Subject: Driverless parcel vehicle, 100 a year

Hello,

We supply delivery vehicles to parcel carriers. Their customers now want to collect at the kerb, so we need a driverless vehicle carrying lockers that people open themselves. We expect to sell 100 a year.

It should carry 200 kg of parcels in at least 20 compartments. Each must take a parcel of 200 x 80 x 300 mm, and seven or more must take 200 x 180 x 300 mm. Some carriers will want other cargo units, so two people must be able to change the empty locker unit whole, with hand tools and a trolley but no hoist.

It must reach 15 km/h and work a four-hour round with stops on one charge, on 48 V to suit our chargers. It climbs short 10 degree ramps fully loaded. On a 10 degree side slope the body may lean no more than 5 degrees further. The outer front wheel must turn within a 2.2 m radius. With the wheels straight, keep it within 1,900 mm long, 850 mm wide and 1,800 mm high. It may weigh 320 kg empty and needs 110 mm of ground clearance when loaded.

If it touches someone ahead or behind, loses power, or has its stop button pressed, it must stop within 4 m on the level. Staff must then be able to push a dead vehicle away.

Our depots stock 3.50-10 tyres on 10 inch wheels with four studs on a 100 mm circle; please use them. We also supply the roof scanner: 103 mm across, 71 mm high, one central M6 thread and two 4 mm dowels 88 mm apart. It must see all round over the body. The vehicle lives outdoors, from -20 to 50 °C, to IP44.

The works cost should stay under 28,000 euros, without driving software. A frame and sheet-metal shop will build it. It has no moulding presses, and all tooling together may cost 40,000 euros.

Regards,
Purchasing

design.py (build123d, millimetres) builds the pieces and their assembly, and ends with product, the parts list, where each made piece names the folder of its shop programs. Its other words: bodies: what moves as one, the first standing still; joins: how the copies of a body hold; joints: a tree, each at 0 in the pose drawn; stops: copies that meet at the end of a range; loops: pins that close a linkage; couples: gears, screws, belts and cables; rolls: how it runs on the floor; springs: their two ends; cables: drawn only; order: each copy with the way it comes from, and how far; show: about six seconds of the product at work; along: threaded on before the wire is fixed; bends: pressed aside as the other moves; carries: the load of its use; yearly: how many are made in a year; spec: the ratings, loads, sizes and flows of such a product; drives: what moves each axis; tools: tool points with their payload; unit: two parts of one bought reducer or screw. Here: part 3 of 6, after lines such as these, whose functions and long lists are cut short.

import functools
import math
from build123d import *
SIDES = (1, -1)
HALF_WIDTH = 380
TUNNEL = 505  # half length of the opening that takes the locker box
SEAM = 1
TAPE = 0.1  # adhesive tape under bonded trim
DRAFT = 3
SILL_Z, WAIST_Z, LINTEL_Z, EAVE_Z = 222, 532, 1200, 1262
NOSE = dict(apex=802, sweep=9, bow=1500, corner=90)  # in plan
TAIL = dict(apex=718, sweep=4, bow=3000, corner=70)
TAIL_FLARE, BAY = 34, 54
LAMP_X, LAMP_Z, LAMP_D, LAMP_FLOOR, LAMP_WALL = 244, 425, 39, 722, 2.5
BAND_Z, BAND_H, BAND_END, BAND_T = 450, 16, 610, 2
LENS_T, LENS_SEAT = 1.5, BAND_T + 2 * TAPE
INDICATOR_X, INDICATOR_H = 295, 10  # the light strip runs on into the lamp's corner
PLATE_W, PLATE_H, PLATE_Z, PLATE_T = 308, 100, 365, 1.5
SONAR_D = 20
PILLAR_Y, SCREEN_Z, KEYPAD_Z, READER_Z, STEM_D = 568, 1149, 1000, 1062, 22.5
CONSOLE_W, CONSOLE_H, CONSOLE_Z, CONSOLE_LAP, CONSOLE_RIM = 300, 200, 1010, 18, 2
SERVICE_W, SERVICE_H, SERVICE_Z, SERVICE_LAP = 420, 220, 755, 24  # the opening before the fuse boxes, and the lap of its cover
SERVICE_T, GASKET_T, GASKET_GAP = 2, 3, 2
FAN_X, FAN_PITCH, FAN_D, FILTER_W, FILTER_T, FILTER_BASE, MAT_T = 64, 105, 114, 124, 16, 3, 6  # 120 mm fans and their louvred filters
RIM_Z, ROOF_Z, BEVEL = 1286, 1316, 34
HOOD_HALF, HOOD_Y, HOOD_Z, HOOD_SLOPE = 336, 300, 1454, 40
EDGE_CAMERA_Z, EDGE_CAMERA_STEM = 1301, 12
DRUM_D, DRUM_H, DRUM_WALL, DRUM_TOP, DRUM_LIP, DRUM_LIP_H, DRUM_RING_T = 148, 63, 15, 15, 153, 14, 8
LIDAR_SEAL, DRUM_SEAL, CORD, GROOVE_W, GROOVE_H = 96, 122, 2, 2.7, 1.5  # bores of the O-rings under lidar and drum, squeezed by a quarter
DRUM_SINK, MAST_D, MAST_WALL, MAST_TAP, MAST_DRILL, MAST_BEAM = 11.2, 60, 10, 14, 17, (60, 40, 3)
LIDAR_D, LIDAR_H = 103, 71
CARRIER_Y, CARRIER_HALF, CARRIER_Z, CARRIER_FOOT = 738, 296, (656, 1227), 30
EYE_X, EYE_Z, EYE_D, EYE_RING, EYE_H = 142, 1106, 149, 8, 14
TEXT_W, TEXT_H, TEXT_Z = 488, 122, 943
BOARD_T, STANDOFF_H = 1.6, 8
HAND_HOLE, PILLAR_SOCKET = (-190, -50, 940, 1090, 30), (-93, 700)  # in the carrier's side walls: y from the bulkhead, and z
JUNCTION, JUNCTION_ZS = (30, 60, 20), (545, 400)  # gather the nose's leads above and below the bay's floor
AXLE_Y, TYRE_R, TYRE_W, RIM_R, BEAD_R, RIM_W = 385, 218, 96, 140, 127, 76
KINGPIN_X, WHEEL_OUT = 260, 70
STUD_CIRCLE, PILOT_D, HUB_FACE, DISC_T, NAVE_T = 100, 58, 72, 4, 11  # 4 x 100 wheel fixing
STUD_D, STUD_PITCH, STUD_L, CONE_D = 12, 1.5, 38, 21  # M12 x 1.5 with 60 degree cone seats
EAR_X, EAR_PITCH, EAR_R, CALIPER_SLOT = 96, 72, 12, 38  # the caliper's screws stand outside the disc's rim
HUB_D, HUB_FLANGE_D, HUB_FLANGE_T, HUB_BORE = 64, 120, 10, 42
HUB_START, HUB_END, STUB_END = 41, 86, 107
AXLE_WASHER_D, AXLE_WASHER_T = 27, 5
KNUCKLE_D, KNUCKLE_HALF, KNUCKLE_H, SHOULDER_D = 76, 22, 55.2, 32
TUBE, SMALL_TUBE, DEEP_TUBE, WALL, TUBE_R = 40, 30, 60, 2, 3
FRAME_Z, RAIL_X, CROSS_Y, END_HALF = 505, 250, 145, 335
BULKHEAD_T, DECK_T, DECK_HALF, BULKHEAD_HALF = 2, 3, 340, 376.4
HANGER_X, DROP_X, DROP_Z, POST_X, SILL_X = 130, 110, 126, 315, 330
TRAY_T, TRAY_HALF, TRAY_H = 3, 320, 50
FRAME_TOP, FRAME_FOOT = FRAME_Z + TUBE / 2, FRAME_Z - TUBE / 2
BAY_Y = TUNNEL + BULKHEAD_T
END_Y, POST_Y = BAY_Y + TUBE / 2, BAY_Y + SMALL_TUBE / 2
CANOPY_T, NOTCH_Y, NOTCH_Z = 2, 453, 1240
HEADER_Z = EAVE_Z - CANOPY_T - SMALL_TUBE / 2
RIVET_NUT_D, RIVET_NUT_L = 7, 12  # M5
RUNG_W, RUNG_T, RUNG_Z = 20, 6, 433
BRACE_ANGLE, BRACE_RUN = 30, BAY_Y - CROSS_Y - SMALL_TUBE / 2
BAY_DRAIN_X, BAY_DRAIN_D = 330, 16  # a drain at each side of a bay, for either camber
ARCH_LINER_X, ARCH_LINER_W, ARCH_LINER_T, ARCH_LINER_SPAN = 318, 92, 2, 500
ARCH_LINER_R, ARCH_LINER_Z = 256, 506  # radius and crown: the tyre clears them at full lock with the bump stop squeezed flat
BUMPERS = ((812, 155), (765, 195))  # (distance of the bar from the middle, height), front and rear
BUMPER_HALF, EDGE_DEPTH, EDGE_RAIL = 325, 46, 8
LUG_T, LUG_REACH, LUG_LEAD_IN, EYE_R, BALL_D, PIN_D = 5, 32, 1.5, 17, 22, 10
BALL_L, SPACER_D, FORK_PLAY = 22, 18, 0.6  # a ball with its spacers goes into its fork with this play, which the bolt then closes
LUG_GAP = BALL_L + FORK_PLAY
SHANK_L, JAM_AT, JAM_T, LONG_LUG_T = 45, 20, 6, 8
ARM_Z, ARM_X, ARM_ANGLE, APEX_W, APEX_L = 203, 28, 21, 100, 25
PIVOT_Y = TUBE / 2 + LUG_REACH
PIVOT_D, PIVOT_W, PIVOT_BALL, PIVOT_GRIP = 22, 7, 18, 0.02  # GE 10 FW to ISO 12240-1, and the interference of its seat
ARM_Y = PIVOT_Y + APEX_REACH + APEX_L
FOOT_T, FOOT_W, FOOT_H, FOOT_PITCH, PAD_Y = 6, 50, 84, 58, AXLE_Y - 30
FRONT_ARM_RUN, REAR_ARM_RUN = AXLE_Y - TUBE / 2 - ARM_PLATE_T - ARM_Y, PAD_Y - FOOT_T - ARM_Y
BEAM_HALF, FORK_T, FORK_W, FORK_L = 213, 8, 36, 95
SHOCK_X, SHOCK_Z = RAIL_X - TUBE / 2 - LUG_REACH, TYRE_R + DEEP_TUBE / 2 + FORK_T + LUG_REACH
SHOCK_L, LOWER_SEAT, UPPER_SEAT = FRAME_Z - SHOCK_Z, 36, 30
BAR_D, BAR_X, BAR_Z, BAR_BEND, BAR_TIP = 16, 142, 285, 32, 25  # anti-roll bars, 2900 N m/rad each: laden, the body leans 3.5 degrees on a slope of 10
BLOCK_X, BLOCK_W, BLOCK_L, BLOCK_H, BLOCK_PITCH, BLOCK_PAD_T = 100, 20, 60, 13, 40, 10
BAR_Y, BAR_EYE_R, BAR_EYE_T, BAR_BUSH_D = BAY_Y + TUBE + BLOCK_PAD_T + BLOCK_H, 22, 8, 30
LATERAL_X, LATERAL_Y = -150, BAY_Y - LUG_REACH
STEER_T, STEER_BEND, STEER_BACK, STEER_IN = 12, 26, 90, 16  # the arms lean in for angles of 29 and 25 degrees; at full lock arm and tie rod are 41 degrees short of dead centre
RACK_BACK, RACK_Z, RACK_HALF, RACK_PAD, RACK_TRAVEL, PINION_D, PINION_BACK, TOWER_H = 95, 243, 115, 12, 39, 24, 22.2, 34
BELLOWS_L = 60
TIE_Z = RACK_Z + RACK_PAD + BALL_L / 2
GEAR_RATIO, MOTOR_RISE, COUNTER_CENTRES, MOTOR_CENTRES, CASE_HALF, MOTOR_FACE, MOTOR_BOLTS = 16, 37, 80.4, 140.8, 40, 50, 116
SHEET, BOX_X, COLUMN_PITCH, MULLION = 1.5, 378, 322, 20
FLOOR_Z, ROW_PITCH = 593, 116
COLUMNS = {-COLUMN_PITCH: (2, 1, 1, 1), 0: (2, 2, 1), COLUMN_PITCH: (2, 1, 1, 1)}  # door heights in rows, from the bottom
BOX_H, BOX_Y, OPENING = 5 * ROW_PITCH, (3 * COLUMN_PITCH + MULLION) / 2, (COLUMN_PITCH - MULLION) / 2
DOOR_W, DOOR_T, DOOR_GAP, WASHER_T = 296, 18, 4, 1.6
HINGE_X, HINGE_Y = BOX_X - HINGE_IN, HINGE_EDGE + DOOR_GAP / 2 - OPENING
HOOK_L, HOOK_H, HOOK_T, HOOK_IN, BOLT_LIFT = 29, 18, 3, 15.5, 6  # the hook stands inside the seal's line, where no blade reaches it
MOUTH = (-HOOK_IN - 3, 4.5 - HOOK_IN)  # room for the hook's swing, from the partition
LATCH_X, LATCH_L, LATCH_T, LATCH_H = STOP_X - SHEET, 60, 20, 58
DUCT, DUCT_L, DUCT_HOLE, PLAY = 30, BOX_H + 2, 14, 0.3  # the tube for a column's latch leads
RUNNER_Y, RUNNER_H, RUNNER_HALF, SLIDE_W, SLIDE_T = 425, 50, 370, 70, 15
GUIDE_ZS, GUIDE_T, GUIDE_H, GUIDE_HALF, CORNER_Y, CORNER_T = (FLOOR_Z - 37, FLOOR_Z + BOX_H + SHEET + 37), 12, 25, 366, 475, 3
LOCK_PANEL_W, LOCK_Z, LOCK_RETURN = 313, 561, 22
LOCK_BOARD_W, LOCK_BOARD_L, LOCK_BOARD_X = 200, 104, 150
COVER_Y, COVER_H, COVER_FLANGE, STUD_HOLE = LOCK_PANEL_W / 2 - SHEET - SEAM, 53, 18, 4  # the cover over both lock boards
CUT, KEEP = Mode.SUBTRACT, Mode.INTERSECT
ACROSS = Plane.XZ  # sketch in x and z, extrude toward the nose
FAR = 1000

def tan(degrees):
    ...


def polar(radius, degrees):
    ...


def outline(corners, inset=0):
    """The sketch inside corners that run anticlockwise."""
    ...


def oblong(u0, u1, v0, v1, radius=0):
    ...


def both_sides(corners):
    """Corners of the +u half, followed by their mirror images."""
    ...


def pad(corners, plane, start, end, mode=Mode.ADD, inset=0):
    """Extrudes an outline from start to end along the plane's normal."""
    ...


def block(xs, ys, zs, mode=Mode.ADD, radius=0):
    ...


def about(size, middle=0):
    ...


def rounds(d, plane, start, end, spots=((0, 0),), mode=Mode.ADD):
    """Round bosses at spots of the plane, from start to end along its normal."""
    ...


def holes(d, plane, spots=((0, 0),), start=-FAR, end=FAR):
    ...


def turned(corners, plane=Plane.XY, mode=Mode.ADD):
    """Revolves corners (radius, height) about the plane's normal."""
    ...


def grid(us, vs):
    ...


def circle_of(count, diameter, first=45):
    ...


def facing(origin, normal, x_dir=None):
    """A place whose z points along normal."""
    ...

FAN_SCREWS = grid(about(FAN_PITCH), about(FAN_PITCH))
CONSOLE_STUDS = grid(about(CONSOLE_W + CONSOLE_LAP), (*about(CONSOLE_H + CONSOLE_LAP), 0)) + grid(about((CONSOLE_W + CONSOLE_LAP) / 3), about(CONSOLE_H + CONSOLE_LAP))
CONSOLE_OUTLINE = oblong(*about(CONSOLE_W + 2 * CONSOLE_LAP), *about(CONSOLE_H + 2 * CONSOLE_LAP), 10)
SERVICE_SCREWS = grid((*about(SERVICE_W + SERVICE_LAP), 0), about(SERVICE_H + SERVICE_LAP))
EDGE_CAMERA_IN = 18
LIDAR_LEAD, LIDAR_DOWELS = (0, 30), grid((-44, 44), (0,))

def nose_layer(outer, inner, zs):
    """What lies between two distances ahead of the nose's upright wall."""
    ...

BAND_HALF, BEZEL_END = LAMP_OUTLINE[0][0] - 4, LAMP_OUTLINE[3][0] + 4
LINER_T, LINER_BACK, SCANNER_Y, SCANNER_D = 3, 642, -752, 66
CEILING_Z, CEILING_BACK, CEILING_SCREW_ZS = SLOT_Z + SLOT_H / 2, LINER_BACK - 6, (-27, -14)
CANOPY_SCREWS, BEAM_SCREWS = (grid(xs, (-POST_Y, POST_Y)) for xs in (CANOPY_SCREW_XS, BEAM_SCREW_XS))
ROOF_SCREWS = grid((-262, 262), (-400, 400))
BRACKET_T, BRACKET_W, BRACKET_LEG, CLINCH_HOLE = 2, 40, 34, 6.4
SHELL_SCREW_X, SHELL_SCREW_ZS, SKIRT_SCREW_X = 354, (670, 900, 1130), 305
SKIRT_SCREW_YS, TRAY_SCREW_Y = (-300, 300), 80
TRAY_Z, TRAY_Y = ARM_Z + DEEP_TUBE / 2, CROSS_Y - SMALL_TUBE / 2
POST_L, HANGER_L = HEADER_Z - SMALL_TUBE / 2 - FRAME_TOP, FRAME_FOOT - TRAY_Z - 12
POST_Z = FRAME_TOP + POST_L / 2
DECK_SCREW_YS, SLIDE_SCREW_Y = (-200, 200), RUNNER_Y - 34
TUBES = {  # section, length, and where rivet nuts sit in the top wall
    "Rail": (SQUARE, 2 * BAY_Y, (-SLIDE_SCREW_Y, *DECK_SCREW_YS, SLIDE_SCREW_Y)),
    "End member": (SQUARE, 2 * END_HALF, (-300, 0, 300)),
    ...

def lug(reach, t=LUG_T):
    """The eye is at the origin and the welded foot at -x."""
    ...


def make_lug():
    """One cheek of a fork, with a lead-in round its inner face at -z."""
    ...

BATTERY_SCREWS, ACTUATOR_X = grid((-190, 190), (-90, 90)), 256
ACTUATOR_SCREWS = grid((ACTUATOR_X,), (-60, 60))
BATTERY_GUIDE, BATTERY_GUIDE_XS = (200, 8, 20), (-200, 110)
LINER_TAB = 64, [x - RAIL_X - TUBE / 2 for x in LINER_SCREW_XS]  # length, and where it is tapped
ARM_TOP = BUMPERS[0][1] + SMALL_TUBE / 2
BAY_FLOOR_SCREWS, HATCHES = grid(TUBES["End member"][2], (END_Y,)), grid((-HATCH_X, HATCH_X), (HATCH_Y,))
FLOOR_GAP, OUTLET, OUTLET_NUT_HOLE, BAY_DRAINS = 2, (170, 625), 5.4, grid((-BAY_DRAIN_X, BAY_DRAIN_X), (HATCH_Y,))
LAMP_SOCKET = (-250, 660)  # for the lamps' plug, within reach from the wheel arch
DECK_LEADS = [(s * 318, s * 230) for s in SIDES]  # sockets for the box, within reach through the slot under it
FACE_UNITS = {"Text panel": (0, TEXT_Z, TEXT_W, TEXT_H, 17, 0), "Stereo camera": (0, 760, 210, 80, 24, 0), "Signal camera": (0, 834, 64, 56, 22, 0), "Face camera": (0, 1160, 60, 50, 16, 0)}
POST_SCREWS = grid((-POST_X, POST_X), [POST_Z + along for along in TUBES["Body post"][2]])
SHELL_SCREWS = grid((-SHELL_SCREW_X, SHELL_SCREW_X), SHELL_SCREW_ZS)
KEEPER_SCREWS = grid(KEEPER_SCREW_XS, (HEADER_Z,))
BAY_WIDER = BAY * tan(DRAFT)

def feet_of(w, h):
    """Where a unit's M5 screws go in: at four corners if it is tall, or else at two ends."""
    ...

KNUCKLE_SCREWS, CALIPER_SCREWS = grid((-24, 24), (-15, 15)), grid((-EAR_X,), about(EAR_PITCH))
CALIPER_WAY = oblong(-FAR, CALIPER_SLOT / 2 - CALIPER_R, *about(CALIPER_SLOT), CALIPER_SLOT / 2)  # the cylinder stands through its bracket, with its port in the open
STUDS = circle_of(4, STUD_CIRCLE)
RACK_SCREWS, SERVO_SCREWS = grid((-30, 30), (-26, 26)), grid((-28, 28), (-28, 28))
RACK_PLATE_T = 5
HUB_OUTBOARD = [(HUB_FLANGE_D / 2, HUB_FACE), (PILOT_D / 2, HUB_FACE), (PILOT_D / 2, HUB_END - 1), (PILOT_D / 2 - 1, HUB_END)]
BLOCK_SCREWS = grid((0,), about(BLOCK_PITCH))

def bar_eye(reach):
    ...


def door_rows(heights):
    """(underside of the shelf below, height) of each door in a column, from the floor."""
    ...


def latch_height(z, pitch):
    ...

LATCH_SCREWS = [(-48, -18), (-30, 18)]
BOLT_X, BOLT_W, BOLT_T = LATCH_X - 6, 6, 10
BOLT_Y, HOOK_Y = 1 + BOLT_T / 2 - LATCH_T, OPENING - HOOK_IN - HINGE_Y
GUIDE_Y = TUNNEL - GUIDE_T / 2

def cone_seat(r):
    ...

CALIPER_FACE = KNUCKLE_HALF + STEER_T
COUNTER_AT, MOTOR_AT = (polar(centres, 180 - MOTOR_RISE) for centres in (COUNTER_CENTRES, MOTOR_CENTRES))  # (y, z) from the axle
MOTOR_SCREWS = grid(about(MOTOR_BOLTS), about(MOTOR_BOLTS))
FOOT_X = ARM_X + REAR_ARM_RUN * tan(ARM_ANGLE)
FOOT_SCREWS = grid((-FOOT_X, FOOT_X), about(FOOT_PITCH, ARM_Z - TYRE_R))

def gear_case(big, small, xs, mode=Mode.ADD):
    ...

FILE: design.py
def make_axle_housing():
    """Split gear case and tubes, with the brackets for arms, dampers, lateral rod, anti-roll bar and calipers."""
    ear = EAR_PITCH / 2 + EAR_R
    with BuildPart() as housing:
        gear_case(72, 54, (-CASE_HALF, CASE_HALF))
        gear_case(75, 62, (-6, 6))
        pad(oblong(*about(MOTOR_BOLTS + 20, MOTOR_AT[0]), *about(MOTOR_BOLTS + 20, MOTOR_AT[1]), 10), Plane.YZ, -MOTOR_FACE, 2 - CASE_HALF)
        add(Pos(-LATERAL_X, LATERAL_Y - AXLE_Y, -(BALL_L + LONG_LUG_T) / 2) * Rot(0, 0, 90) * lug(LATERAL_Y - AXLE_Y, LONG_LUG_T))
        rounds(16, Plane.XY, -78, 88, [(22, -10)])  # drain and breather plugs
        for side in SIDES:
            outward = Plane((0, 0, 0), (0, 1, 0), (side, 0, 0))
            turned([(0, 0), (48, 0), (48, CASE_HALF + 6), (25, 85), (25, KINGPIN_X + 10), (33, KINGPIN_X + 18), (33, KINGPIN_X + HUB_FACE - HUB_FLANGE_T - 0.3), (0, KINGPIN_X + HUB_FACE - HUB_FLANGE_T - 0.3)], outward)
            at_wheel = Plane((side * KINGPIN_X, 0, 0), (0, -1, 0), (side, 0, 0))
            pad([(-EAR_X - EAR_R, -ear, EAR_R), (-70, -ear, 20), (0, -30), (0, 30), (-70, ear, 20), (-EAR_X - EAR_R, ear, EAR_R)], at_wheel, KNUCKLE_HALF, CALIPER_FACE)
            pad(CALIPER_WAY, at_wheel, KNUCKLE_HALF, CALIPER_FACE, CUT)
            holes(9, at_wheel, CALIPER_SCREWS, start=0)
            block(about(FOOT_W, side * FOOT_X), (PAD_Y - AXLE_Y, PAD_Y - AXLE_Y + 16), about(FOOT_H, ARM_Z - TYRE_R))
            block(about(2 * EYE_R, side * SHOCK_X), about(LUG_GAP + 2 * LUG_T), (0, SHOCK_Z - TYRE_R - LUG_REACH))
            add(facing((side * SHOCK_X, 0, SHOCK_Z - TYRE_R), (0, 1, 0), (0, 0, 1)) * Pos(0, 0, (LUG_GAP + LUG_T) / 2) * make_lug())
            add(facing((side * SHOCK_X, 0, SHOCK_Z - TYRE_R), (0, -1, 0), (0, 0, 1)) * Pos(0, 0, (LUG_GAP + LUG_T) / 2) * make_lug())
            add(facing((side * BAR_X, 0, BAR_Z - TYRE_R), (0, 1, 0), (0, 0, 1)) * bar_eye(BAR_Z - TYRE_R))
            holes(40, outward, start=FOOT_X + FOOT_W / 2, end=KINGPIN_X + 20)
        gear_case(67, 49, (5 - CASE_HALF, CASE_HALF - 5), CUT)
        holes(25.1, Plane.YZ)
        holes(17.1, Plane.YZ, [COUNTER_AT], 2 - CASE_HALF, CASE_HALF - 2)
        holes(24.1, Plane.YZ, [MOTOR_AT], end=0)
        holes(80, Plane.YZ, [MOTOR_AT], end=4 - MOTOR_FACE, start=-MOTOR_FACE)
        holes(8, Plane.YZ, [(MOTOR_AT[0] + u, MOTOR_AT[1] + v) for u, v in MOTOR_SCREWS], -MOTOR_FACE, 3 - CASE_HALF)
        holes(10, ACROSS, FOOT_SCREWS, AXLE_Y - PAD_Y - 17, AXLE_Y - PAD_Y)
    return housing.part


def make_half_shaft():
    """Shaft with its wheel flange and studs; z counts like a front wheel's."""
    back = HUB_FACE - HUB_FLANGE_T
    with BuildPart() as shaft:
        turned([(0, 2 - KINGPIN_X), (12.5, 2 - KINGPIN_X), (12.5, back), (HUB_FLANGE_D / 2, back), *HUB_OUTBOARD, (0, HUB_END)])
        rounds(STUD_D, Plane.XY, back, back + STUD_L, STUDS)
    return shaft.part


def make_differential():
    with BuildPart() as carrier:
        rounds(60, Plane.YZ, *about(2 * CASE_HALF - 10.4))
        rounds(128, Plane.YZ, 10, 28)
        holes(25.1, Plane.YZ, end=0)
        holes(25, Plane.YZ, start=0)
    return carrier.part


def make_countershaft():
    with BuildPart() as shaft:
        rounds(17, Plane.YZ, *about(2 * CASE_HALF - 4.4))
        rounds(32, Plane.YZ, 8, 30)
        rounds(96, Plane.YZ, -28, -12)
    return shaft.part


def make_input_pinion():
    with BuildPart() as pinion:
        rounds(24, Plane.YZ, 5 - MOTOR_FACE, -10)
        rounds(30, Plane.YZ, 5.2 - CASE_HALF, -30)
        holes(16, Plane.YZ, end=-20)
    return pinion.part


MOTOR_L, BRAKE_L = 150, 58


def make_motor_stator():
    """Finned frame with its flange on z = 0, the spigot below it, and the terminal box."""
    with BuildPart() as motor:
        block(about(MOTOR_BOLTS + 20), about(MOTOR_BOLTS + 20), (0, 10), radius=10)
        rounds(79.9, Plane.XY, -3, 0)
        rounds(124, Plane.XY, 0, MOTOR_L)
        with Locations((0, 0, MOTOR_L / 2 + 5)), PolarLocations(63, 24, 7.5):
            Box(12, 3, MOTOR_L - 30)
        block(about(56), (55, 86), (70, 140), radius=4)
        holes(81, Plane.XY, start=20, end=MOTOR_L - 20)
        holes(16.1, Plane.XY)
        holes(9, Plane.XY, MOTOR_SCREWS)
    return motor.part


def make_motor_rotor():
    with BuildPart() as rotor:
        rounds(16, Plane.XY, 21 - MOTOR_FACE, MOTOR_L + BRAKE_L - 12)
        rounds(80, Plane.XY, 20.3, MOTOR_L - 20.3)
    return rotor.part


def make_parking_brake():
    with BuildPart() as brake:
        turned([(8.5, 0), (62, 0), (60, BRAKE_L, 14), (0, BRAKE_L), (0, BRAKE_L - 10), (8.5, BRAKE_L - 10)])
    return brake.part


RACK_FOOT, RACK_BODY = ARM_Z + SMALL_TUBE / 2 + RACK_PLATE_T - RACK_Z, 42


def make_rack_housing():
    with BuildPart() as housing:
        rounds(34, Plane.YZ, -RACK_BODY, RACK_BODY)
        block(about(80), about(72), (RACK_FOOT, RACK_FOOT + 13), radius=8)
        rounds(42, Plane.XY, RACK_FOOT, TOWER_H, [(0, PINION_BACK)])
        block(about(70), about(70, PINION_BACK), (TOWER_H - 10, TOWER_H), radius=6)
        holes(20.1, Plane.YZ)
        holes(PINION_D + 0.1, Plane.XY, [(0, PINION_BACK)], -12.2)
        block(about(16), (0, PINION_BACK), about(14), CUT)
        holes(8, Plane.XY, RACK_SCREWS, end=0)
        holes(5, Plane.XY, [(u, v + PINION_BACK) for u, v in SERVO_SCREWS], TOWER_H - 10)
    return housing.part


def make_rack_bar():
    with BuildPart() as bar:
        rounds(20, Plane.YZ, -RACK_HALF, RACK_HALF)
        rounds(24, Plane.XY, -RACK_PAD, RACK_PAD, grid((-RACK_HALF, RACK_HALF), (0,)))
        holes(10, Plane.XY, grid((-RACK_HALF, RACK_HALF), (0,)))
    return bar.part


def make_rack_pinion():
    with BuildPart() as pinion:
        rounds(PINION_D, Plane.XY, -12, TOWER_H - 0.2)
        holes(14, Plane.XY, start=TOWER_H - 23)
    return pinion.part


def make_bellows():
    folds = [(15.5 if k % 2 else 11.6, BELLOWS_L * k / 14) for k in range(15)]
    with BuildPart() as bellows:
        turned([*folds, *[(r - 1.5, z) for r, z in reversed(folds)]])
    return bellows.part


SERVO_L = 180


def make_steering_servo():
    with BuildPart() as servo:
        block(about(70), about(70), (0, 8), radius=6)
        turned([(0, 0), (30, 0), (30, 66), (27, 66), (27, 70), (30, 70), (30, 144), (26, 144), (26, SERVO_L, 4), (0, SERVO_L)])
        holes(14.1, Plane.XY, end=30.2)
        holes(5.5, Plane.XY, SERVO_SCREWS)
    return servo.part


def make_servo_shaft():
    with BuildPart() as shaft:
        rounds(14, Plane.XY, -22, 30)
    return shaft.part


PORT_Y, PORT_Z, VALVE_L, COIL_AT = 70, 68, 34, (10, 30)


def make_brake_actuator():
    """Motor and screw in the foot, with the coil of the accumulator's valve at its side; tandem cylinder above it; reservoir and accumulator on top."""
    with BuildPart() as actuator:
        block(about(52), about(170), (0, 56), radius=8)
        rounds(32, ACROSS, VALVE_L - PORT_Y, PORT_Y, [(0, PORT_Z)])
        rounds(14, Plane.XY, 70, 100)
        rounds(46, Plane.XY, 96, 140)
        rounds(50, Plane.XY, 140, 152)
        turned([(0, 70), (8, 70), (8, 92), (25, 92, 15), (25, 170, 20), (0, 170)], Plane((0, -54, 0)))
        rounds(32, Plane.YZ, 0, 52, [COIL_AT])
        holes(8, Plane.XY, grid((0,), (-60, 60)), end=16)
        holes(10, ACROSS, [(0, PORT_Z)], end=VALVE_L - PORT_Y + 11)
    return actuator.part


def make_brake_valve():
    """Screwed into the rear circuit's port, with both rear hoses on its end."""
    with BuildPart() as valve:
        rounds(10, Plane.XY, -9, 0)
        hexagon(19, 0, 12)
        rounds(19, Plane.XY, 12, VALVE_L)
    return valve.part


BATTERY = (440, 236, 190)


def make_battery():
    with BuildPart() as battery:
        block(about(BATTERY[0]), about(BATTERY[1]), (0, BATTERY[2]), radius=12)
        block((-BATTERY[0] / 2 - 34, -BATTERY[0] / 2 + 20), about(130), (120, 136), radius=12)  # handle
        block((-BATTERY[0] / 2 - 24, -BATTERY[0] / 2), about(106), (120, 136), CUT)
        block((130, 200), (30, 100), (0, BATTERY[2] + 26), radius=4)  # socket
        holes(8, Plane.XY, BATTERY_SCREWS, end=16)
    return battery.part


def make_contact_edge():
    """Hollow rubber profile on its carrier rail, the back on y = 0; it is cut square and plugged at both ends."""
    half = SMALL_TUBE / 2 + 1
    upper = [(0, half), (-EDGE_RAIL, half), (-EDGE_RAIL, half - 4), (-EDGE_RAIL - 2, half - 4), (-EDGE_RAIL - 2, half + 1, 3), (-EDGE_DEPTH, half - 1, 14)]
    with BuildPart() as edge:
        pad([*upper, *[(y, -z, *radius) for y, z, *radius in reversed(upper)]], Plane.YZ, *about(2 * BUMPER_HALF))
        for side in SIDES:
            pad(oblong(3 - EDGE_DEPTH, -EDGE_RAIL - 5, *about(2 * half - 8), 11), Plane.YZ, *about(6, side * BUMPER_HALF), CUT)
    return edge.part


# ---------------------------------------------------------------- bought electrics and fittings

def cased_unit(x, z, w, h, depth, fins):
    """A cased unit lying on its back, with a row of sockets on its lower side."""
    with BuildPart() as unit:
        block(about(w), about(h), (0, depth), radius=6)
        block(about(w - 24), (-h / 2 - 8, 0), (6, 28), radius=2)
        if fins:
            with Locations((0, 0, depth)), GridLocations((w - 16) / fins, 0, fins, 1):
                Box((w - 16) / fins - 4, h, depth / 2.5, mode=CUT)
        holes(5, Plane.XY, feet_of(w, h), end=12)
    return unit.part


def camera(x, z, w, h, depth, _, lenses=(0,)):
    with BuildPart() as unit:
        block(about(w), about(h), (0, depth), radius=h / 2 - 8)
        for u in lenses:
            turned([(0, depth + 2), (0, 0), (17, 0), (17, depth + 5), (14, depth + 5), (11, depth + 1)], Plane((u, 0, 0)))
        holes(5, Plane.XY, feet_of(w, h), end=12)
    return unit.part


def make_text_panel():
    """64 x 16 LEDs behind a mask of louvres."""
    depth = FACE_UNITS["Text panel"][4]
    with BuildPart() as panel:
        block(about(TEXT_W), about(TEXT_H), (0, depth))
        with Locations((0, 0, depth)), GridLocations(0, TEXT_H / 16, 1, 15):
            Box(TEXT_W, 2, 3, mode=CUT)
        holes(5, Plane.XY, feet_of(TEXT_W, TEXT_H), end=12)
    return panel.part


def make_lidar():
    r = LIDAR_D / 2
    with BuildPart() as lidar:
        turned([(0, 0), (r, 0), (r, 18), (r - 2, 18), (r - 2, 56), (r, 56), (r, LIDAR_H, 4), (0, LIDAR_H)])
        rounds(4, Plane.XY, -5, 0, LIDAR_DOWELS)
        holes(6, Plane.XY, end=12)
    return lidar.part


def make_scanner():
    """Hangs by its flange, with the optical head in the nose's slot."""
    with BuildPart() as scanner:
        block(about(104), about(76), (0, 14), radius=8)
        block(about(76), about(76), (0, 52), radius=8)
        turned([(0, -31), (SCANNER_D / 2 - 3, -31, 3), (SCANNER_D / 2, 0), (0, 0)])
        holes(5, Plane.XY, grid((-44, 44), (0,)), end=12)
    return scanner.part


def make_edge_camera():
    """A pod on the roof's bevel that looks toward -y; its stem is on the z axis."""
    slope = (ROOF_Z - RIM_Z) / (BEVEL - (RIM_Z - EAVE_Z) * tan(DRAFT))
    bevel = lambda y: ROOF_Z - EDGE_CAMERA_Z - (BEVEL - EDGE_CAMERA_IN - y) * slope + 1.5 * TAPE
    with BuildPart() as pod:
        pad([(-12, bevel(-10)), (-10, bevel(-10)), (10, bevel(10)), (13, 16), (-12, 16, 3)], Plane.YZ, -18, 18)
        rounds(EDGE_CAMERA_STEM - 0.6, Plane.XY, -14, 8)
        turned([(0, 10), (9, 10), (9, 16), (7, 16), (6, 14), (0, 15)], Plane((0, 0, 4), (1, 0, 0), (0, -1, 0)))
    return pod.part


def make_sonar():
    with BuildPart() as sonar:
        turned([(0, -22), (SONAR_D / 2 - 0.4, -22), (SONAR_D / 2 - 0.4, 0), (13.5, 0), (12, 2), (8, 2), (8, 1.4), (0, 1.4)])
    return sonar.part


def panel_fitting(w, h, t, middle=0):
    """A flat fitting on the skin, with a stem through the wall for its lead."""
    block(about(w), about(h, middle), (0, t), radius=5)
    rounds(STEM_D - 1, Plane.XY, -14, 0)


def make_pillar_screen():
    with BuildPart() as screen:
        panel_fitting(90, 112, 4)
        block(about(66), about(66, 6), (3, 4), CUT)
        holes(5, Plane.XY, [(24, 47)], 3)  # camera
    return screen.part


def make_keypad():
    with BuildPart() as keypad:
        panel_fitting(90, 178, 2)
        with Locations((0, 32, 3)), GridLocations(18, 21, 3, 4):
            Box(15, 12, 4)
    return keypad.part


def make_card_reader():
    with BuildPart() as reader:
        panel_fitting(92, 94, 3)
        block(about(78), about(80), (2, 3), CUT, 3)
        block(about(40), about(24, -22), (1, 2), CUT, 2)  # scan window
    return reader.part


def make_tail_lamp():
    with BuildPart() as lamp:
        panel_fitting(44, 320, 10)
        chamfer(lamp.edges().group_by(Axis.Z)[-1], 3)
    return lamp.part


def tail_bow(ahead, mode):
    """The tail's bowed skin behind a fitting at its middle."""
    rounds(2 * (TAIL["bow"] + ahead), ACROSS, -FAR, FAR, [(0, -TAIL["bow"])], mode)


def make_console():
    """Touch screen with a camera. Its bezel is hollowed to the tail's bow, with a rim that lands on the tail when the gasket is squeezed by a third."""
    with BuildPart() as console:
        pad(CONSOLE_OUTLINE, Plane.XY, -6, 6)
        tail_bow(GASKET_GAP, CUT)
        extrude(Pos(0, 0, 6) * (outline(CONSOLE_OUTLINE) - outline(CONSOLE_OUTLINE, CONSOLE_RIM)), 12, dir=(0, 0, -1))
        tail_bow(0, CUT)
        block(about(CONSOLE_W - 2), about(CONSOLE_H - 2), (-36, 3), radius=10)
        block(about(CONSOLE_W - 30), about(CONSOLE_H - 36, -6), (5, 6), CUT)
        holes(10, Plane.XY, [(0, CONSOLE_H / 2 - 6)], 4)
        rounds(4, Plane.XY, -16, 3, CONSOLE_STUDS)
    return console.part


def make_console_gasket():
    with BuildPart() as gasket:
        pad(CONSOLE_OUTLINE, Plane.XY, -8, 6, inset=CONSOLE_RIM + 0.5)
        tail_bow(GASKET_GAP, KEEP)
        tail_bow(GASKET_GAP - GASKET_T, CUT)
        block(about(CONSOLE_W), about(CONSOLE_H), about(FAR), CUT, 10)
        holes(4, Plane.XY, CONSOLE_STUDS)
    return gasket.part


def make_stop_button():
    with BuildPart() as button:
        turned([(0, -40), (11, -40), (11, 0), (16, 0), (16, 8), (10, 8), (10, 16), (20, 16), (20, 28, 7), (0, 30)])
    return button.part


def make_service_switch():
    with BuildPart() as switch:
        turned([(0, -40), (24, -40, 4), (24, -3), (16, 0), (11, 0), (11, 16), (0, 16)])
        block(about(6), about(19), (16, 46), radius=2)
    return switch.part


def make_charge_socket():
    with BuildPart() as socket:
        turned([(0, -36), (20, -36), (20, 0), (30, 0), (30, 4), (25, 4), (25, 14, 3), (0, 14)])
    return socket.part


def make_tow_switch():
    with BuildPart() as switch:
        turned([(0, -40), (11, -40), (11, 0), (15, 0), (14, 6), (9, 6), (9, 12), (0, 12)])
        block(about(2), about(9), (6, 12), CUT)
    return switch.part


def make_tow_socket():
    with BuildPart() as socket:  # M12 to IEC 61076-2-101, with its cap on
        turned([(0, -14), (8, -14), (8, 16, 2), (0, 16)])
        hexagon(20, 0, 4)
    return socket.part


def make_nose_junction():
    with BuildPart() as junction:
        block(about(JUNCTION[0]), about(JUNCTION[1]), (0, JUNCTION[2]), radius=5)
    return junction.part


def make_fan():
    with BuildPart() as fan:
        block(about(120), about(120), (-25, 0), radius=6)
        turned(oblong(22, 57, -25, 0), mode=CUT)
        with Locations((0, 0, -12.5)), PolarLocations(39, 7):
            Box(40, 22, 1.5, rotation=(35, 0, 0))
        with Locations((0, 0, -24)), PolarLocations(40, 4, 45):  # guard
            Box(40, 2, 2)
        for r in (30, 39, 48):
            turned(oblong(r, r + 2, -25, -23))
        holes(4.4, Plane.XY, FAN_SCREWS)
    return fan.part


def make_filter_louvre():
    """Slats that shed water toward -y, before a pocket for the filter mat."""
    with BuildPart() as louvre:
        with Locations((0, 0, FILTER_T - 4.5)), GridLocations(0, 9, 1, 13):
            Box(FILTER_W, 1.2, 14, rotation=(45, 0, 0))
        rounds(FAN_D + 4, Plane.XY, FILTER_T - 9, FILTER_T, mode=KEEP)
        with BuildSketch():
            RectangleRounded(FILTER_W, FILTER_W, 6)
            Circle(FAN_D / 2, mode=CUT)
        extrude(amount=FILTER_T)
        holes(FAN_D + 4, Plane.XY, end=MAT_T)
        holes(4.5, Plane.XY, FAN_SCREWS)
        holes(9, Plane.XY, FAN_SCREWS, FILTER_BASE)
    return louvre.part


def make_filter_mat():
    with BuildPart() as mat:
        rounds(FAN_D + 4, Plane.XY, 0, MAT_T)
    return mat.part


def make_head_lamp():
    r = LAMP_D / 2
    with BuildPart() as lamp:
        turned([(0, -12), (r + 3, -12), (r + 3, -LAMP_WALL - 2), (r, -LAMP_WALL - 2), (r, 38), (r - 3, 38), (r - 4, 50, 11), (0, 51)])
    return lamp.part


def make_indicator():
    """A flexible light strip round the left corner, as the band's end; its tip lies on the lamp's lens."""
    lens = LENS_SEAT + LENS_T + TAPE
    with BuildPart() as strip:
        add(nose_layer(BAND_T + TAPE, TAPE, about(BAND_H)))
        add(nose_layer(lens + 1, 1, about(INDICATOR_H)))
        block((BEZEL_END + 0.5, FAR), (-FAR, 0), about(FAR), KEEP)
        add(nose_layer(lens + LENS_T, lens, about(INDICATOR_H)))
        block((INDICATOR_X, FAR), (-FAR, 0), about(FAR), KEEP)
    return strip.part


def make_antenna():
    with BuildPart() as antenna:
        turned([(0, 0), (60, 0), (60, 14), (40, 38, 20), (0, 40)])
    return antenna.part

def make_latch():
    """Its mouth faces +x and its back lies on y = 0; z = 0 is the middle of the door's hook."""
    with BuildPart() as latch:
        block((-LATCH_L, 0), (-LATCH_T, 0), about(LATCH_H))
        block((-22, 0), MOUTH, about(HOOK_H + 4), CUT)
        block(about(BOLT_W + 0.1, BOLT_X - LATCH_X), about(BOLT_T + 0.1, BOLT_Y), (HOOK_H / 2 - 4, HOOK_H / 2 + 12 + BOLT_LIFT), CUT)
        holes(5.5, ACROSS, LATCH_SCREWS)
    return latch.part


def make_latch_bolt():
    with BuildPart() as bolt:
        block(about(BOLT_W, BOLT_X - LATCH_X), about(BOLT_T, BOLT_Y), (HOOK_H / 2 - 4, HOOK_H / 2 + 12))
    return bolt.part


def make_release_lock():
    with BuildPart() as lock:
        turned([(0, -26), (8, -26), (8, 0), (10.5, 0), (9, 3), (0, 3)])
        block(about(2), about(9), (0, 3), CUT)
    return lock.part


def make_box_socket():
    with BuildPart() as socket:  # M12 to IEC 61076-2-101
        turned([(0, -14), (8, -14), (8, 10), (0, 10)])
        hexagon(20, 0, 4)
        holes(12, Plane.XY, start=2)
    return socket.part


def make_box_plug():
    with BuildPart() as angled:
        turned([(0, -7), (6, -7), (6, 0), (7.5, 0), (7.5, 23, 4), (0, 23)])
        rounds(11, Plane.YZ, -28, 0, [(0, 15)])
    return angled.part


def grommet(d, t, bore=None):
    r, inside = d / 2, (bore or d - 6) / 2
    with BuildPart() as ring:
        turned([(inside, -2), (r + 1, -2), (r + 1, 0), (r, 0), (r, t), (r + 3, t), (r + 3, t + 2), (inside, t + 2)])
    return ring.part


def membrane_grommet(d, t):
    """Each cable pierces the membrane, which closes round it."""
    with BuildPart() as entry:
        add(grommet(d, t))
        rounds(d, Plane.XY, *about(1, t / 2))
    return entry.part


def make_bay_drain():
    """Water runs in through the notches of its bead and out between the lips, which shut against spray."""
    r = BAY_DRAIN_D / 2
    with BuildPart() as drain:
        turned([(r - 2, -2), (r + 1, -2), (r + 1, 0), (r, 0), (r, BULKHEAD_T), (r + 3, BULKHEAD_T), (r + 3, BULKHEAD_T + 2), (r, BULKHEAD_T + 2), (r, 22), (0, 22), (0, 18), (r - 2, 6)])
        pad(both_sides([(r + 4, -3), (r + 4, BULKHEAD_T + 2), (1, 22)]), ACROSS, -FAR, FAR, KEEP)
        block(about(FAR), about(5), (-2, 0), CUT)
    return drain.part


def o_ring(bore):
    with BuildPart() as ring:
        Torus((bore + CORD) / 2, CORD / 2)
    return ring.part


# ---------------------------------------------------------------- fasteners

def hexagon(across_flats, start, end, mode=Mode.ADD):
    pad(circle_of(6, across_flats / math.cos(math.pi / 6), 0), Plane.XY, start, end, mode)


def cap_screw(d, length):
    with BuildPart() as screw:  # ISO 4762
        rounds(d, Plane.XY, -length, 0)
        rounds({5: 8.5, 6: 10, 8: 13, 10: 16}[d], Plane.XY, 0, d)
        hexagon({5: 4, 6: 5, 8: 6, 10: 8}[d], 0.45 * d, d, CUT)
    return screw.part


def button_screw(d, length):
    head, high = {3: 5.7, 4: 7.6, 5: 9.5, 6: 10.5, 8: 14}[d] / 2, 0.55 * d
    with BuildPart() as screw:  # ISO 7380
        turned([(0, -length), (d / 2, -length), (d / 2, 0), (head, 0), (head, 0.3 * high), (0.5 * head, high), (0, high)])
        hexagon({3: 2, 4: 2.5, 5: 3, 6: 4, 8: 5}[d], 0.4 * high, high, CUT)
    return screw.part


def make_shell_screw():
    """A spanner reaches it through the slit beside the box, so that nose and tail come off with the box in place."""
    with BuildPart() as screw:  # ISO 4017
        rounds(5, Plane.XY, -8, 0)
        hexagon(8, 0, 3.5)
    return screw.part


def make_drum_screw():
    with BuildPart() as screw:  # ISO 10642
        turned([(0, -70), (2.5, -70), (2.5, 2.5 - DRUM_SINK / 2), (DRUM_SINK / 2, 0), (0, 0)])
        hexagon(3, -2, 0, CUT)
    return screw.part


def hex_nut(d, across_flats, height, collar=0):
    with BuildPart() as nut:
        hexagon(across_flats, 0, height)
        if collar:
            rounds(0.9 * across_flats, Plane.XY, height, height + collar)
        holes(d, Plane.XY)
    return nut.part


def make_wheel_nut():
    with BuildPart() as nut:
        low = cone_seat(STUD_D / 2 + 1.3)
        turned([(0, low[1]), low, cone_seat(11), (11, 3), (9, 3), (9, 22, 7), (0, 22)])
        hexagon(19, 3, 14)
        holes(STUD_D, Plane.XY, end=17)
    return nut.part


def make_wheel_stud():
    with BuildPart() as stud:
        rounds(STUD_D, Plane.XY, -STUD_L, 0)
        rounds(18, Plane.XY, 0, 3)
    return stud.part


def make_rivet_nut():
    with BuildPart() as nut:  # drawn without the bulge that setting raises behind the wall
        turned([(2.5, -RIVET_NUT_L), (RIVET_NUT_D / 2, -RIVET_NUT_L), (RIVET_NUT_D / 2, 0), (2.9, 0), (2.9, -5), (2.5, -5)])
    return nut.part


def make_cover_stud():
    with BuildPart() as stud:  # without the ribs and the undercut into which the sheet flows
        rounds(STUD_HOLE, Plane.XY, -10, 0)
        rounds(5.8, Plane.XY, 0, 0.6)
    return stud.part


def make_clinch_nut(d=5, shank=CLINCH_HOLE, body=8.7):
    with BuildPart() as nut:  # without the ribs and the undercut into which the sheet flows
        turned([(d / 2, -0.9), (shank / 2, -0.9), (shank / 2, 0), (body / 2, 0), (body / 2, 2), (d / 2, 2)])
    return nut.part


def make_service_nut():
    with BuildPart() as nut:
        rounds(20, Plane.XY, 0, 1.2)
        hexagon(8, 0, 5.2)
        holes(5, Plane.XY)
    return nut.part


# ---------------------------------------------------------------- where each copy stands

HERE, TURN, FLIP = Location(), Rot(0, 0, 180), Rot(180, 0, 0)
UP, AHEAD, ASTERN, LEFT = (0, 0, 1), (0, -1, 0), (0, 1, 0), (1, 0, 0)
DOWN, RIGHT = (0, 0, -1), (-1, 0, 0)
LENGTHWISE, UPRIGHT = Rot(0, 0, 90), facing((0, 0, 0), ASTERN, UP)


def twice(*places):
    """The places, then the same turned half round the robot's middle."""
    return [half * place for half in (HERE, TURN) for place in places]


def on(bases, spots=((0, 0),), z=0, turn=HERE):
    """Places at spots of each base, z above it."""
    return [base * Pos(u, v, z) * turn for base in (bases if isinstance(bases, list) else [bases]) for u, v in spots]


def link_ends(a, b):
    """The two eyes of a level link with upright bolts, their x axes toward each other."""
    return [facing(one, UP, Vector(other) - Vector(one)) for one, other in ((a, b), (b, a))]


def on_flank(side, y, z):
    """On the drafted side wall of the nose or of the tail's bay."""
    x = HALF_WIDTH - (abs(y) - TUNNEL - (BAY if y > 0 else 0)) * tan(DRAFT) + 0.05
    normal = Vector(side, math.copysign(tan(DRAFT), y))
    return facing((side * x, y, z), tuple(normal), Vector(UP).cross(normal))


def on_tail(x, z, inset=0):
    """On the tail's bowed back."""
    bow = TAIL["bow"] - inset
    turn = min(math.degrees(math.asin(abs(x) / bow)), TAIL["sweep"])
    along, across = polar(bow, turn)
    y = TAIL["apex"] + (BAY if z > 600 else 0) - TAIL["bow"] + along - (abs(x) - across) * tan(turn) + 0.05
    normal = Vector(math.copysign(across, x), along).normalized()
    return facing((x, y, z), tuple(normal), Vector(UP).cross(normal))


CORNERS = ("front left", "front right", "rear right", "rear left")
WHEELS = twice(*[facing((s * KINGPIN_X, -AXLE_Y, TYRE_R), (s, 0, 0)) for s in SIDES])
STEERED = WHEELS[:2]
KINGPINS = [Pos(s * KINGPIN_X, -AXLE_Y, TYRE_R) * Rot(0, 0, 90 - 90 * s) for s in SIDES]
PIVOTS = twice(facing((0, -PIVOT_Y, ARM_Z), LEFT, AHEAD))
LOWER_EYES = twice(*[facing((s * SHOCK_X, -AXLE_Y, SHOCK_Z), AHEAD, UP) for s in SIDES])
UPPER_EYES = twice(*[facing((s * SHOCK_X, -AXLE_Y, FRAME_Z), ASTERN, DOWN) for s in SIDES])
LATERAL_EYES = twice(*link_ends((DROP_X, -LATERAL_Y, TYRE_R), (LATERAL_X, -LATERAL_Y, TYRE_R)))  # frame end, axle end
TIE_EYES = [eye for s in SIDES for eye in link_ends((s * RACK_HALF, RACK_BACK - AXLE_Y, TIE_Z), (s * (KINGPIN_X - STEER_IN), STEER_BACK - AXLE_Y, TIE_Z))]
ROD_EYES = LATERAL_EYES + TIE_EYES
FORKED_EYES, PLATE_EYES, ARM_EYES = PIVOTS + LATERAL_EYES[::2] + UPPER_EYES + LOWER_EYES, LATERAL_EYES[1::2], TIE_EYES[1::2]
LUG_PAIRS = [*PIVOTS, *twice(Pos(DROP_X, -LATERAL_Y, TYRE_R) * LENGTHWISE), *twice(*[facing((s * SHOCK_X, -AXLE_Y, FRAME_Z), ASTERN, (-s, 0, 0)) for s in SIDES]), *LOWER_EYES[:2]]
BAR_BLOCKS = twice(*[facing((s * BLOCK_X, -BAR_Y, BAR_Z), AHEAD) for s in SIDES])
BAR_EYES = twice(*[facing((s * BAR_X, -AXLE_Y, BAR_Z), AHEAD, UP) for s in SIDES])
RACK, REAR_AXLE = Pos(0, RACK_BACK - AXLE_Y, RACK_Z), Pos(0, AXLE_Y, TYRE_R)
SERVO, MOTOR = RACK * Pos(0, PINION_BACK, TOWER_H), REAR_AXLE * facing((-MOTOR_FACE, *MOTOR_AT), RIGHT, AHEAD)
FRONT_WALL, REAR_WALL = twice(facing((0, -TUNNEL, 0), AHEAD))
FACE = facing((0, -CARRIER_Y, 0), AHEAD)
DECK, TRAY, MAST_TOP = Pos(0, 0, FRAME_TOP), Pos(0, 0, TRAY_Z), Pos(0, 0, HOOD_Z + SEAM)
DRUM, ACTUATOR = MAST_TOP * Pos(0, 0, DRUM_RING_T), TRAY * Pos(ACTUATOR_X, 0, TRAY_T)
VALVE_PORT = facing((0, PORT_Y - VALVE_L, PORT_Z), ASTERN)
LINER_TABS = twice(*on(HERE, grid((RAIL_X + TUBE / 2,), (AXLE_Y, -AXLE_Y)), ARCH_LINER_Z + ARCH_LINER_T))
SHELL_BRACKETS = [wall * Pos(x + math.copysign(wider, x), z, BULKHEAD_T) * (HERE if x > 0 else TURN) for wall, wider in ((FRONT_WALL, 0), (REAR_WALL, BAY_WIDER)) for x, z in SHELL_SCREWS]
SKIRT_BRACKETS = twice(*on(DECK, grid((SKIRT_SCREW_X,), SKIRT_SCREW_YS), turn=FLIP), TRAY * Pos(SKIRT_SCREW_X, TRAY_SCREW_Y, TRAY_T))
ROOF_BRACKETS = [Pos(x, y, EAVE_Z) * (HERE if x > 0 else TURN) for x, y in ROOF_SCREWS]
BOX = Pos(0, 0, FLOOR_Z)
OUTER_COLUMNS, MIDDLE_COLUMNS = twice(*on(BOX, grid((0,), (-COLUMN_PITCH, COLUMN_PITCH)))), twice(BOX)
LOCKERS = [(half, y, z, pitch) for half in (HERE, TURN) for y, heights in COLUMNS.items() for z, pitch in door_rows(heights)]
DOORS = [half * BOX * Pos(HINGE_X, y + HINGE_Y, z + SHEET + WASHER_T) for half, y, z, pitch in LOCKERS]
LATCHES = [half * BOX * Pos(LATCH_X, y + OPENING, latch_height(z, pitch)) for half, y, z, pitch in LOCKERS]
LOCK_BOARDS = twice(BOX * facing((LOCK_BOARD_X, 0, SHEET - STANDOFF_H), DOWN, ASTERN))
CORNER_PLATES = [facing((s * GUIDE_HALF, way * GUIDE_Y, z), (s, 0, 0), (0, way, 0)) for s in SIDES for z in GUIDE_ZS for way in SIDES]
EYES = on(FACE, grid((EYE_X, -EYE_X), (EYE_Z,)), STANDOFF_H - SHEET)
SLOT_CEILING = Pos(0, 0, CEILING_Z)


RIVET_NUTS = {  # by the tube that they sit in
    "Rail": on(DECK, grid((-RAIL_X, RAIL_X), TUBES["Rail"][2])),
    "End member": on([HERE, TURN], BAY_FLOOR_SCREWS, FRAME_FOOT, FLIP),
    "Body post": on([FRONT_WALL, REAR_WALL], POST_SCREWS, BULKHEAD_T, FLIP),
    "Header": on(HERE, CANOPY_SCREWS + BEAM_SCREWS, EAVE_Z - CANOPY_T) + on([FRONT_WALL, REAR_WALL], KEEPER_SCREWS, BULKHEAD_T, FLIP),
}
RELEASE_LOCKS = twice(facing((BOX_X - SHEET, 0, LOCK_Z), LEFT))
FANS = [on_tail(s * FAN_X, SERVICE_Z, 0.7 - GASKET_GAP) for s in SIDES]
FILTERS = [*[on_tail(s * FAN_X, SERVICE_Z, -GASKET_GAP - SERVICE_T) for s in SIDES], *on(TURN, [OUTLET], FRAME_FOOT - BULKHEAD_T, FLIP)]
SERVICE_COVER = Pos(0, TAIL["apex"] + BAY + GASKET_GAP, SERVICE_Z) * TURN
SERVICE_FIXINGS = [on_tail(x, SERVICE_Z + z) for x, z in SERVICE_SCREWS]
NOSE_SOCKETS = [Pos(0, -BAY_Y) * facing((CARRIER_HALF, *PILLAR_SOCKET), LEFT, UP), *on(TURN, [LAMP_SOCKET], FRAME_FOOT - BULKHEAD_T, TURN * FLIP)]
NUMBER_PLATE = facing((0, -NOSE["apex"] - TAPE, PLATE_Z), AHEAD)


def arm_tubes(run):
    return [Pos(s * (ARM_X + run / 2 * tan(ARM_ANGLE)), -ARM_Y - run / 2, ARM_Z) * Rot(0, 0, s * ARM_ANGLE - 90) * (HERE if s > 0 else FLIP) for s in SIDES]


AT = {
    "Rail": twice(Pos(RAIL_X, 0, FRAME_Z) * LENGTHWISE),
    "End member": twice(Pos(0, -END_Y, FRAME_Z) * FLIP),
    "Cross member": twice(Pos(0, -CROSS_Y, FRAME_Z)),
    "Hanger": twice(*[Pos(s * HANGER_X, -CROSS_Y, FRAME_FOOT - HANGER_L / 2) * UPRIGHT for s in SIDES]),
    "Brace": [facing((s * HANGER_X, BRACE_RUN / 2 - BAY_Y, FRAME_Z - BRACE_RUN / 2 * tan(BRACE_ANGLE)), RIGHT, (0, -1, tan(BRACE_ANGLE))) for s in SIDES],
    "Battery tray": [TRAY],
    "Battery guide": [*[TRAY * Pos(x, 0, 10) * half * Pos(0, TRAY_T - TRAY_Y) for x, half in grid(BATTERY_GUIDE_XS, (HERE, TURN))], TRAY * Pos(BATTERY[0] / 2 + PLAY, 0, TRAY_T) * Rot(0, 0, -90)],
    "Keel": [Pos(0, 0, ARM_Z)],
    "Sill": twice(Pos(SILL_X, 0, ARM_Z) * LENGTHWISE),
    "Drop post": twice(*[Pos(s * DROP_X, -END_Y, (FRAME_FOOT + DROP_Z) / 2) * UPRIGHT for s in SIDES]),
    "Body post": twice(*[Pos(s * POST_X, -POST_Y, POST_Z) * UPRIGHT for s in SIDES]),
    "Header": twice(Pos(0, -POST_Y, HEADER_Z)),
    "Front bumper arm": [Pos(s * DROP_X, -BAY_Y - TUBE - TUBES["Front bumper arm"][1] / 2, BUMPERS[0][1]) * LENGTHWISE for s in SIDES],
    "Rear bumper arm": [Pos(s * DROP_X, BAY_Y + TUBE + TUBES["Rear bumper arm"][1] / 2, BUMPERS[1][1]) * LENGTHWISE for s in SIDES],
    "Bumper bar": [half * Pos(0, -y, z) for half, (y, z) in zip((HERE, TURN), BUMPERS)],
    "Contact edge": [half * Pos(0, -y - SMALL_TUBE / 2, z) for half, (y, z) in zip((HERE, TURN), BUMPERS)],
    "Lug": [pair * side * Pos(0, 0, (LUG_GAP + LUG_T) / 2) for pair in LUG_PAIRS for side in (FLIP, HERE)],
    "Cable rung": twice(Pos(0, -CROSS_Y, RUNG_Z)),
    "Liner tab": LINER_TABS,
    "Scanner post": [Pos(s * DROP_X, LINER_T - CEILING_BACK, ARM_TOP) * UPRIGHT for s in SIDES],
    "Rivet nut": [place for places in RIVET_NUTS.values() for place in places],
    "Deck": [DECK],
    "Deck screw": on(DECK, grid((-RAIL_X, RAIL_X), DECK_SCREW_YS), DECK_T),
    "Box socket": on(DECK, DECK_LEADS, DECK_T),
    "Box plug": twice(*on(DECK, DECK_LEADS[:1], DECK_T + 10)),
    "Front bay floor": [TURN * Pos(0, 0, FRAME_FOOT)],
    "Rear bay floor": [Pos(0, 0, FRAME_FOOT)],
    "Front floor seal": [TURN * Pos(0, 0, FRAME_FOOT)],
    "Rear floor seal": [Pos(0, 0, FRAME_FOOT)],
    "Floor screw": on([HERE, TURN], BAY_FLOOR_SCREWS, FRAME_FOOT - BULKHEAD_T, FLIP),
    "Bay grommet": on([TURN, HERE], HATCHES, FRAME_FOOT - BULKHEAD_T),
    "Bay drain": on([TURN, HERE], BAY_DRAINS, FRAME_FOOT, FLIP),
    "Arch liner": twice(*[facing((ARCH_LINER_X, s * AXLE_Y, ARCH_LINER_Z), LEFT, AHEAD) for s in SIDES]),
    "Liner screw": on(LINER_TABS, grid(LINER_TAB[1], (0,)), -ARCH_LINER_T - 0.04, FLIP),
    "Slide strip": twice(DECK * Pos(0, SLIDE_SCREW_Y, DECK_T)),
    "Side guide": twice(DECK * Pos(0, SLIDE_SCREW_Y, DECK_T + SLIDE_T)),
    "Strip screw": on(DECK, grid((-RAIL_X, RAIL_X), (-SLIDE_SCREW_Y, SLIDE_SCREW_Y)), DECK_T + 2 * SLIDE_T),
    "Battery": on(TRAY, z=TRAY_T),
    "Brake actuator": [ACTUATOR],
    "Brake valve": [ACTUATOR * VALVE_PORT],
    "Tray screw": on(TRAY, BATTERY_SCREWS + ACTUATOR_SCREWS, turn=FLIP),

    "Apex block": twice(Pos(0, APEX_L / 2 - ARM_Y, ARM_Z)),
    "Apex eye": PIVOTS,
    "Pivot bearing": PIVOTS,
    "Pivot ball": PIVOTS,
    "Pivot clip": on(PIVOTS, z=PIVOT_W / 2),
    "Front arm tube": arm_tubes(FRONT_ARM_RUN),
    "Rear arm tube": [TURN * place for place in arm_tubes(REAR_ARM_RUN)],
    "Arm foot": [facing((s * FOOT_X, PAD_Y, ARM_Z), AHEAD) for s in SIDES],
    "Foot screw": [facing((x, PAD_Y - FOOT_T, TYRE_R + z), AHEAD) for x, z in FOOT_SCREWS],
    "Rod end": ROD_EYES,
    "Rod end ball": ROD_EYES,
    "Jam nut": [eye * facing((JAM_AT, 0, 0), LEFT) for eye in ROD_EYES],
    "Lateral rod": on(LATERAL_EYES[::2], [(JAM_AT + JAM_T, 0)], turn=Rot(30, 0, 0)),
    "Damper": LOWER_EYES,
    "Damper rod": UPPER_EYES,
    "Damper ball": UPPER_EYES + LOWER_EYES,
    "Bump stop": UPPER_EYES,
    "Spring retainer": UPPER_EYES,
    "Road spring": [eye * facing((LOWER_SEAT, 0, 0), LEFT) for eye in LOWER_EYES],
    "Eye bolt": on(FORKED_EYES, z=LUG_GAP / 2 + LUG_T) + on(PLATE_EYES, z=BALL_L / 2),
    "Arm bolt": on(ARM_EYES, z=BALL_L / 2),
    "Eye nut": on(FORKED_EYES, z=-LUG_GAP / 2 - LUG_T, turn=FLIP) + on(PLATE_EYES, z=-BALL_L / 2 - LONG_LUG_T, turn=FLIP) + on(ARM_EYES, z=-BALL_L / 2 - STEER_T, turn=FLIP),
    "Roll bar": twice(Pos(0, -BAR_Y, BAR_Z) * TURN),
    "Bar pad": on(BAR_BLOCKS, z=-BLOCK_H - BLOCK_PAD_T),
    "Bar block": on(BAR_BLOCKS, turn=FLIP) + BAR_BLOCKS,
    "Bar screw": on(BAR_BLOCKS, BLOCK_SCREWS, BLOCK_H),
    "Bar eye": BAR_EYES[:2],
    "Bar bush": BAR_EYES,

    "Front beam": [Pos(0, -AXLE_Y, TYRE_R)],
    "Arm plate": [facing((s * (ARM_X + FRONT_ARM_RUN * tan(ARM_ANGLE)), TUBE / 2 - AXLE_Y, TYRE_R), ASTERN) for s in SIDES],
    "Lock stop": on(KINGPINS, [(BEAM_HALF - KINGPIN_X, 0)]),
    "Fork plate": [pin * Pos(0, 0, s * (DEEP_TUBE + FORK_T) / 2) for s in SIDES for pin in KINGPINS],
    "Long lug": [Pos(LATERAL_X, -LATERAL_Y, TYRE_R - (BALL_L + LONG_LUG_T) / 2) * Rot(0, 0, -90)],
    "Rack plate": on(RACK, z=RACK_FOOT - RACK_PLATE_T),
    "Knuckle": STEERED,
    "Grease nipple": [wheel * facing((-KNUCKLE_D / 2, 0, 0), RIGHT) for wheel in STEERED],
    "Kingpin bush": on(KINGPINS, z=KNUCKLE_H / 2, turn=FLIP) + on(KINGPINS, z=-KNUCKLE_H / 2),
    "Kingpin": on(KINGPINS, z=DEEP_TUBE / 2 + FORK_T, turn=FLIP),
    "Axle washer": on(KINGPINS, z=-DEEP_TUBE / 2 - FORK_T, turn=FLIP) + on(STEERED, z=HUB_END),
    "Axle nut": on(KINGPINS, z=-DEEP_TUBE / 2 - FORK_T - AXLE_WASHER_T, turn=FLIP) + on(STEERED, z=HUB_END + AXLE_WASHER_T),
    "Left steering arm": STEERED[:1],
    "Right steering arm": STEERED[1:],
    "Knuckle screw": on(STEERED, KNUCKLE_SCREWS, CALIPER_FACE),
    "Hub": STEERED,
    "Inboard bearing inner ring": on(STEERED, z=HUB_START),
    "Inboard bearing outer ring": on(STEERED, z=HUB_START),
    "Outboard bearing inner ring": on(STEERED, z=HUB_FACE),
    "Outboard bearing outer ring": on(STEERED, z=HUB_FACE),
    "Wheel stud": on(STEERED, STUDS, HUB_FACE - HUB_FLANGE_T, FLIP),
    "Rack housing": [RACK],
    "Rack bar": [RACK],
    "Rack pinion": on(RACK, [(0, PINION_BACK)]),
    "Bellows": [RACK * facing((s * RACK_BODY, 0, 0), (s, 0, 0)) for s in SIDES],
    "Rack screw": on(RACK, RACK_SCREWS, RACK_FOOT - RACK_PLATE_T, FLIP),
    "Steering servo": [SERVO],
    "Servo shaft": [SERVO],
    "Servo screw": on(SERVO, SERVO_SCREWS, 8),
    "Tie rod": on(TIE_EYES[::2], [(JAM_AT + JAM_T, 0)]),
    "Tie screw": on(TIE_EYES[::2], z=BALL_L / 2),

    "Axle housing": [REAR_AXLE],
    "Half shaft": WHEELS[2:],
    "Differential": [REAR_AXLE],
    "Countershaft": [REAR_AXLE * Pos(0, *COUNTER_AT)],
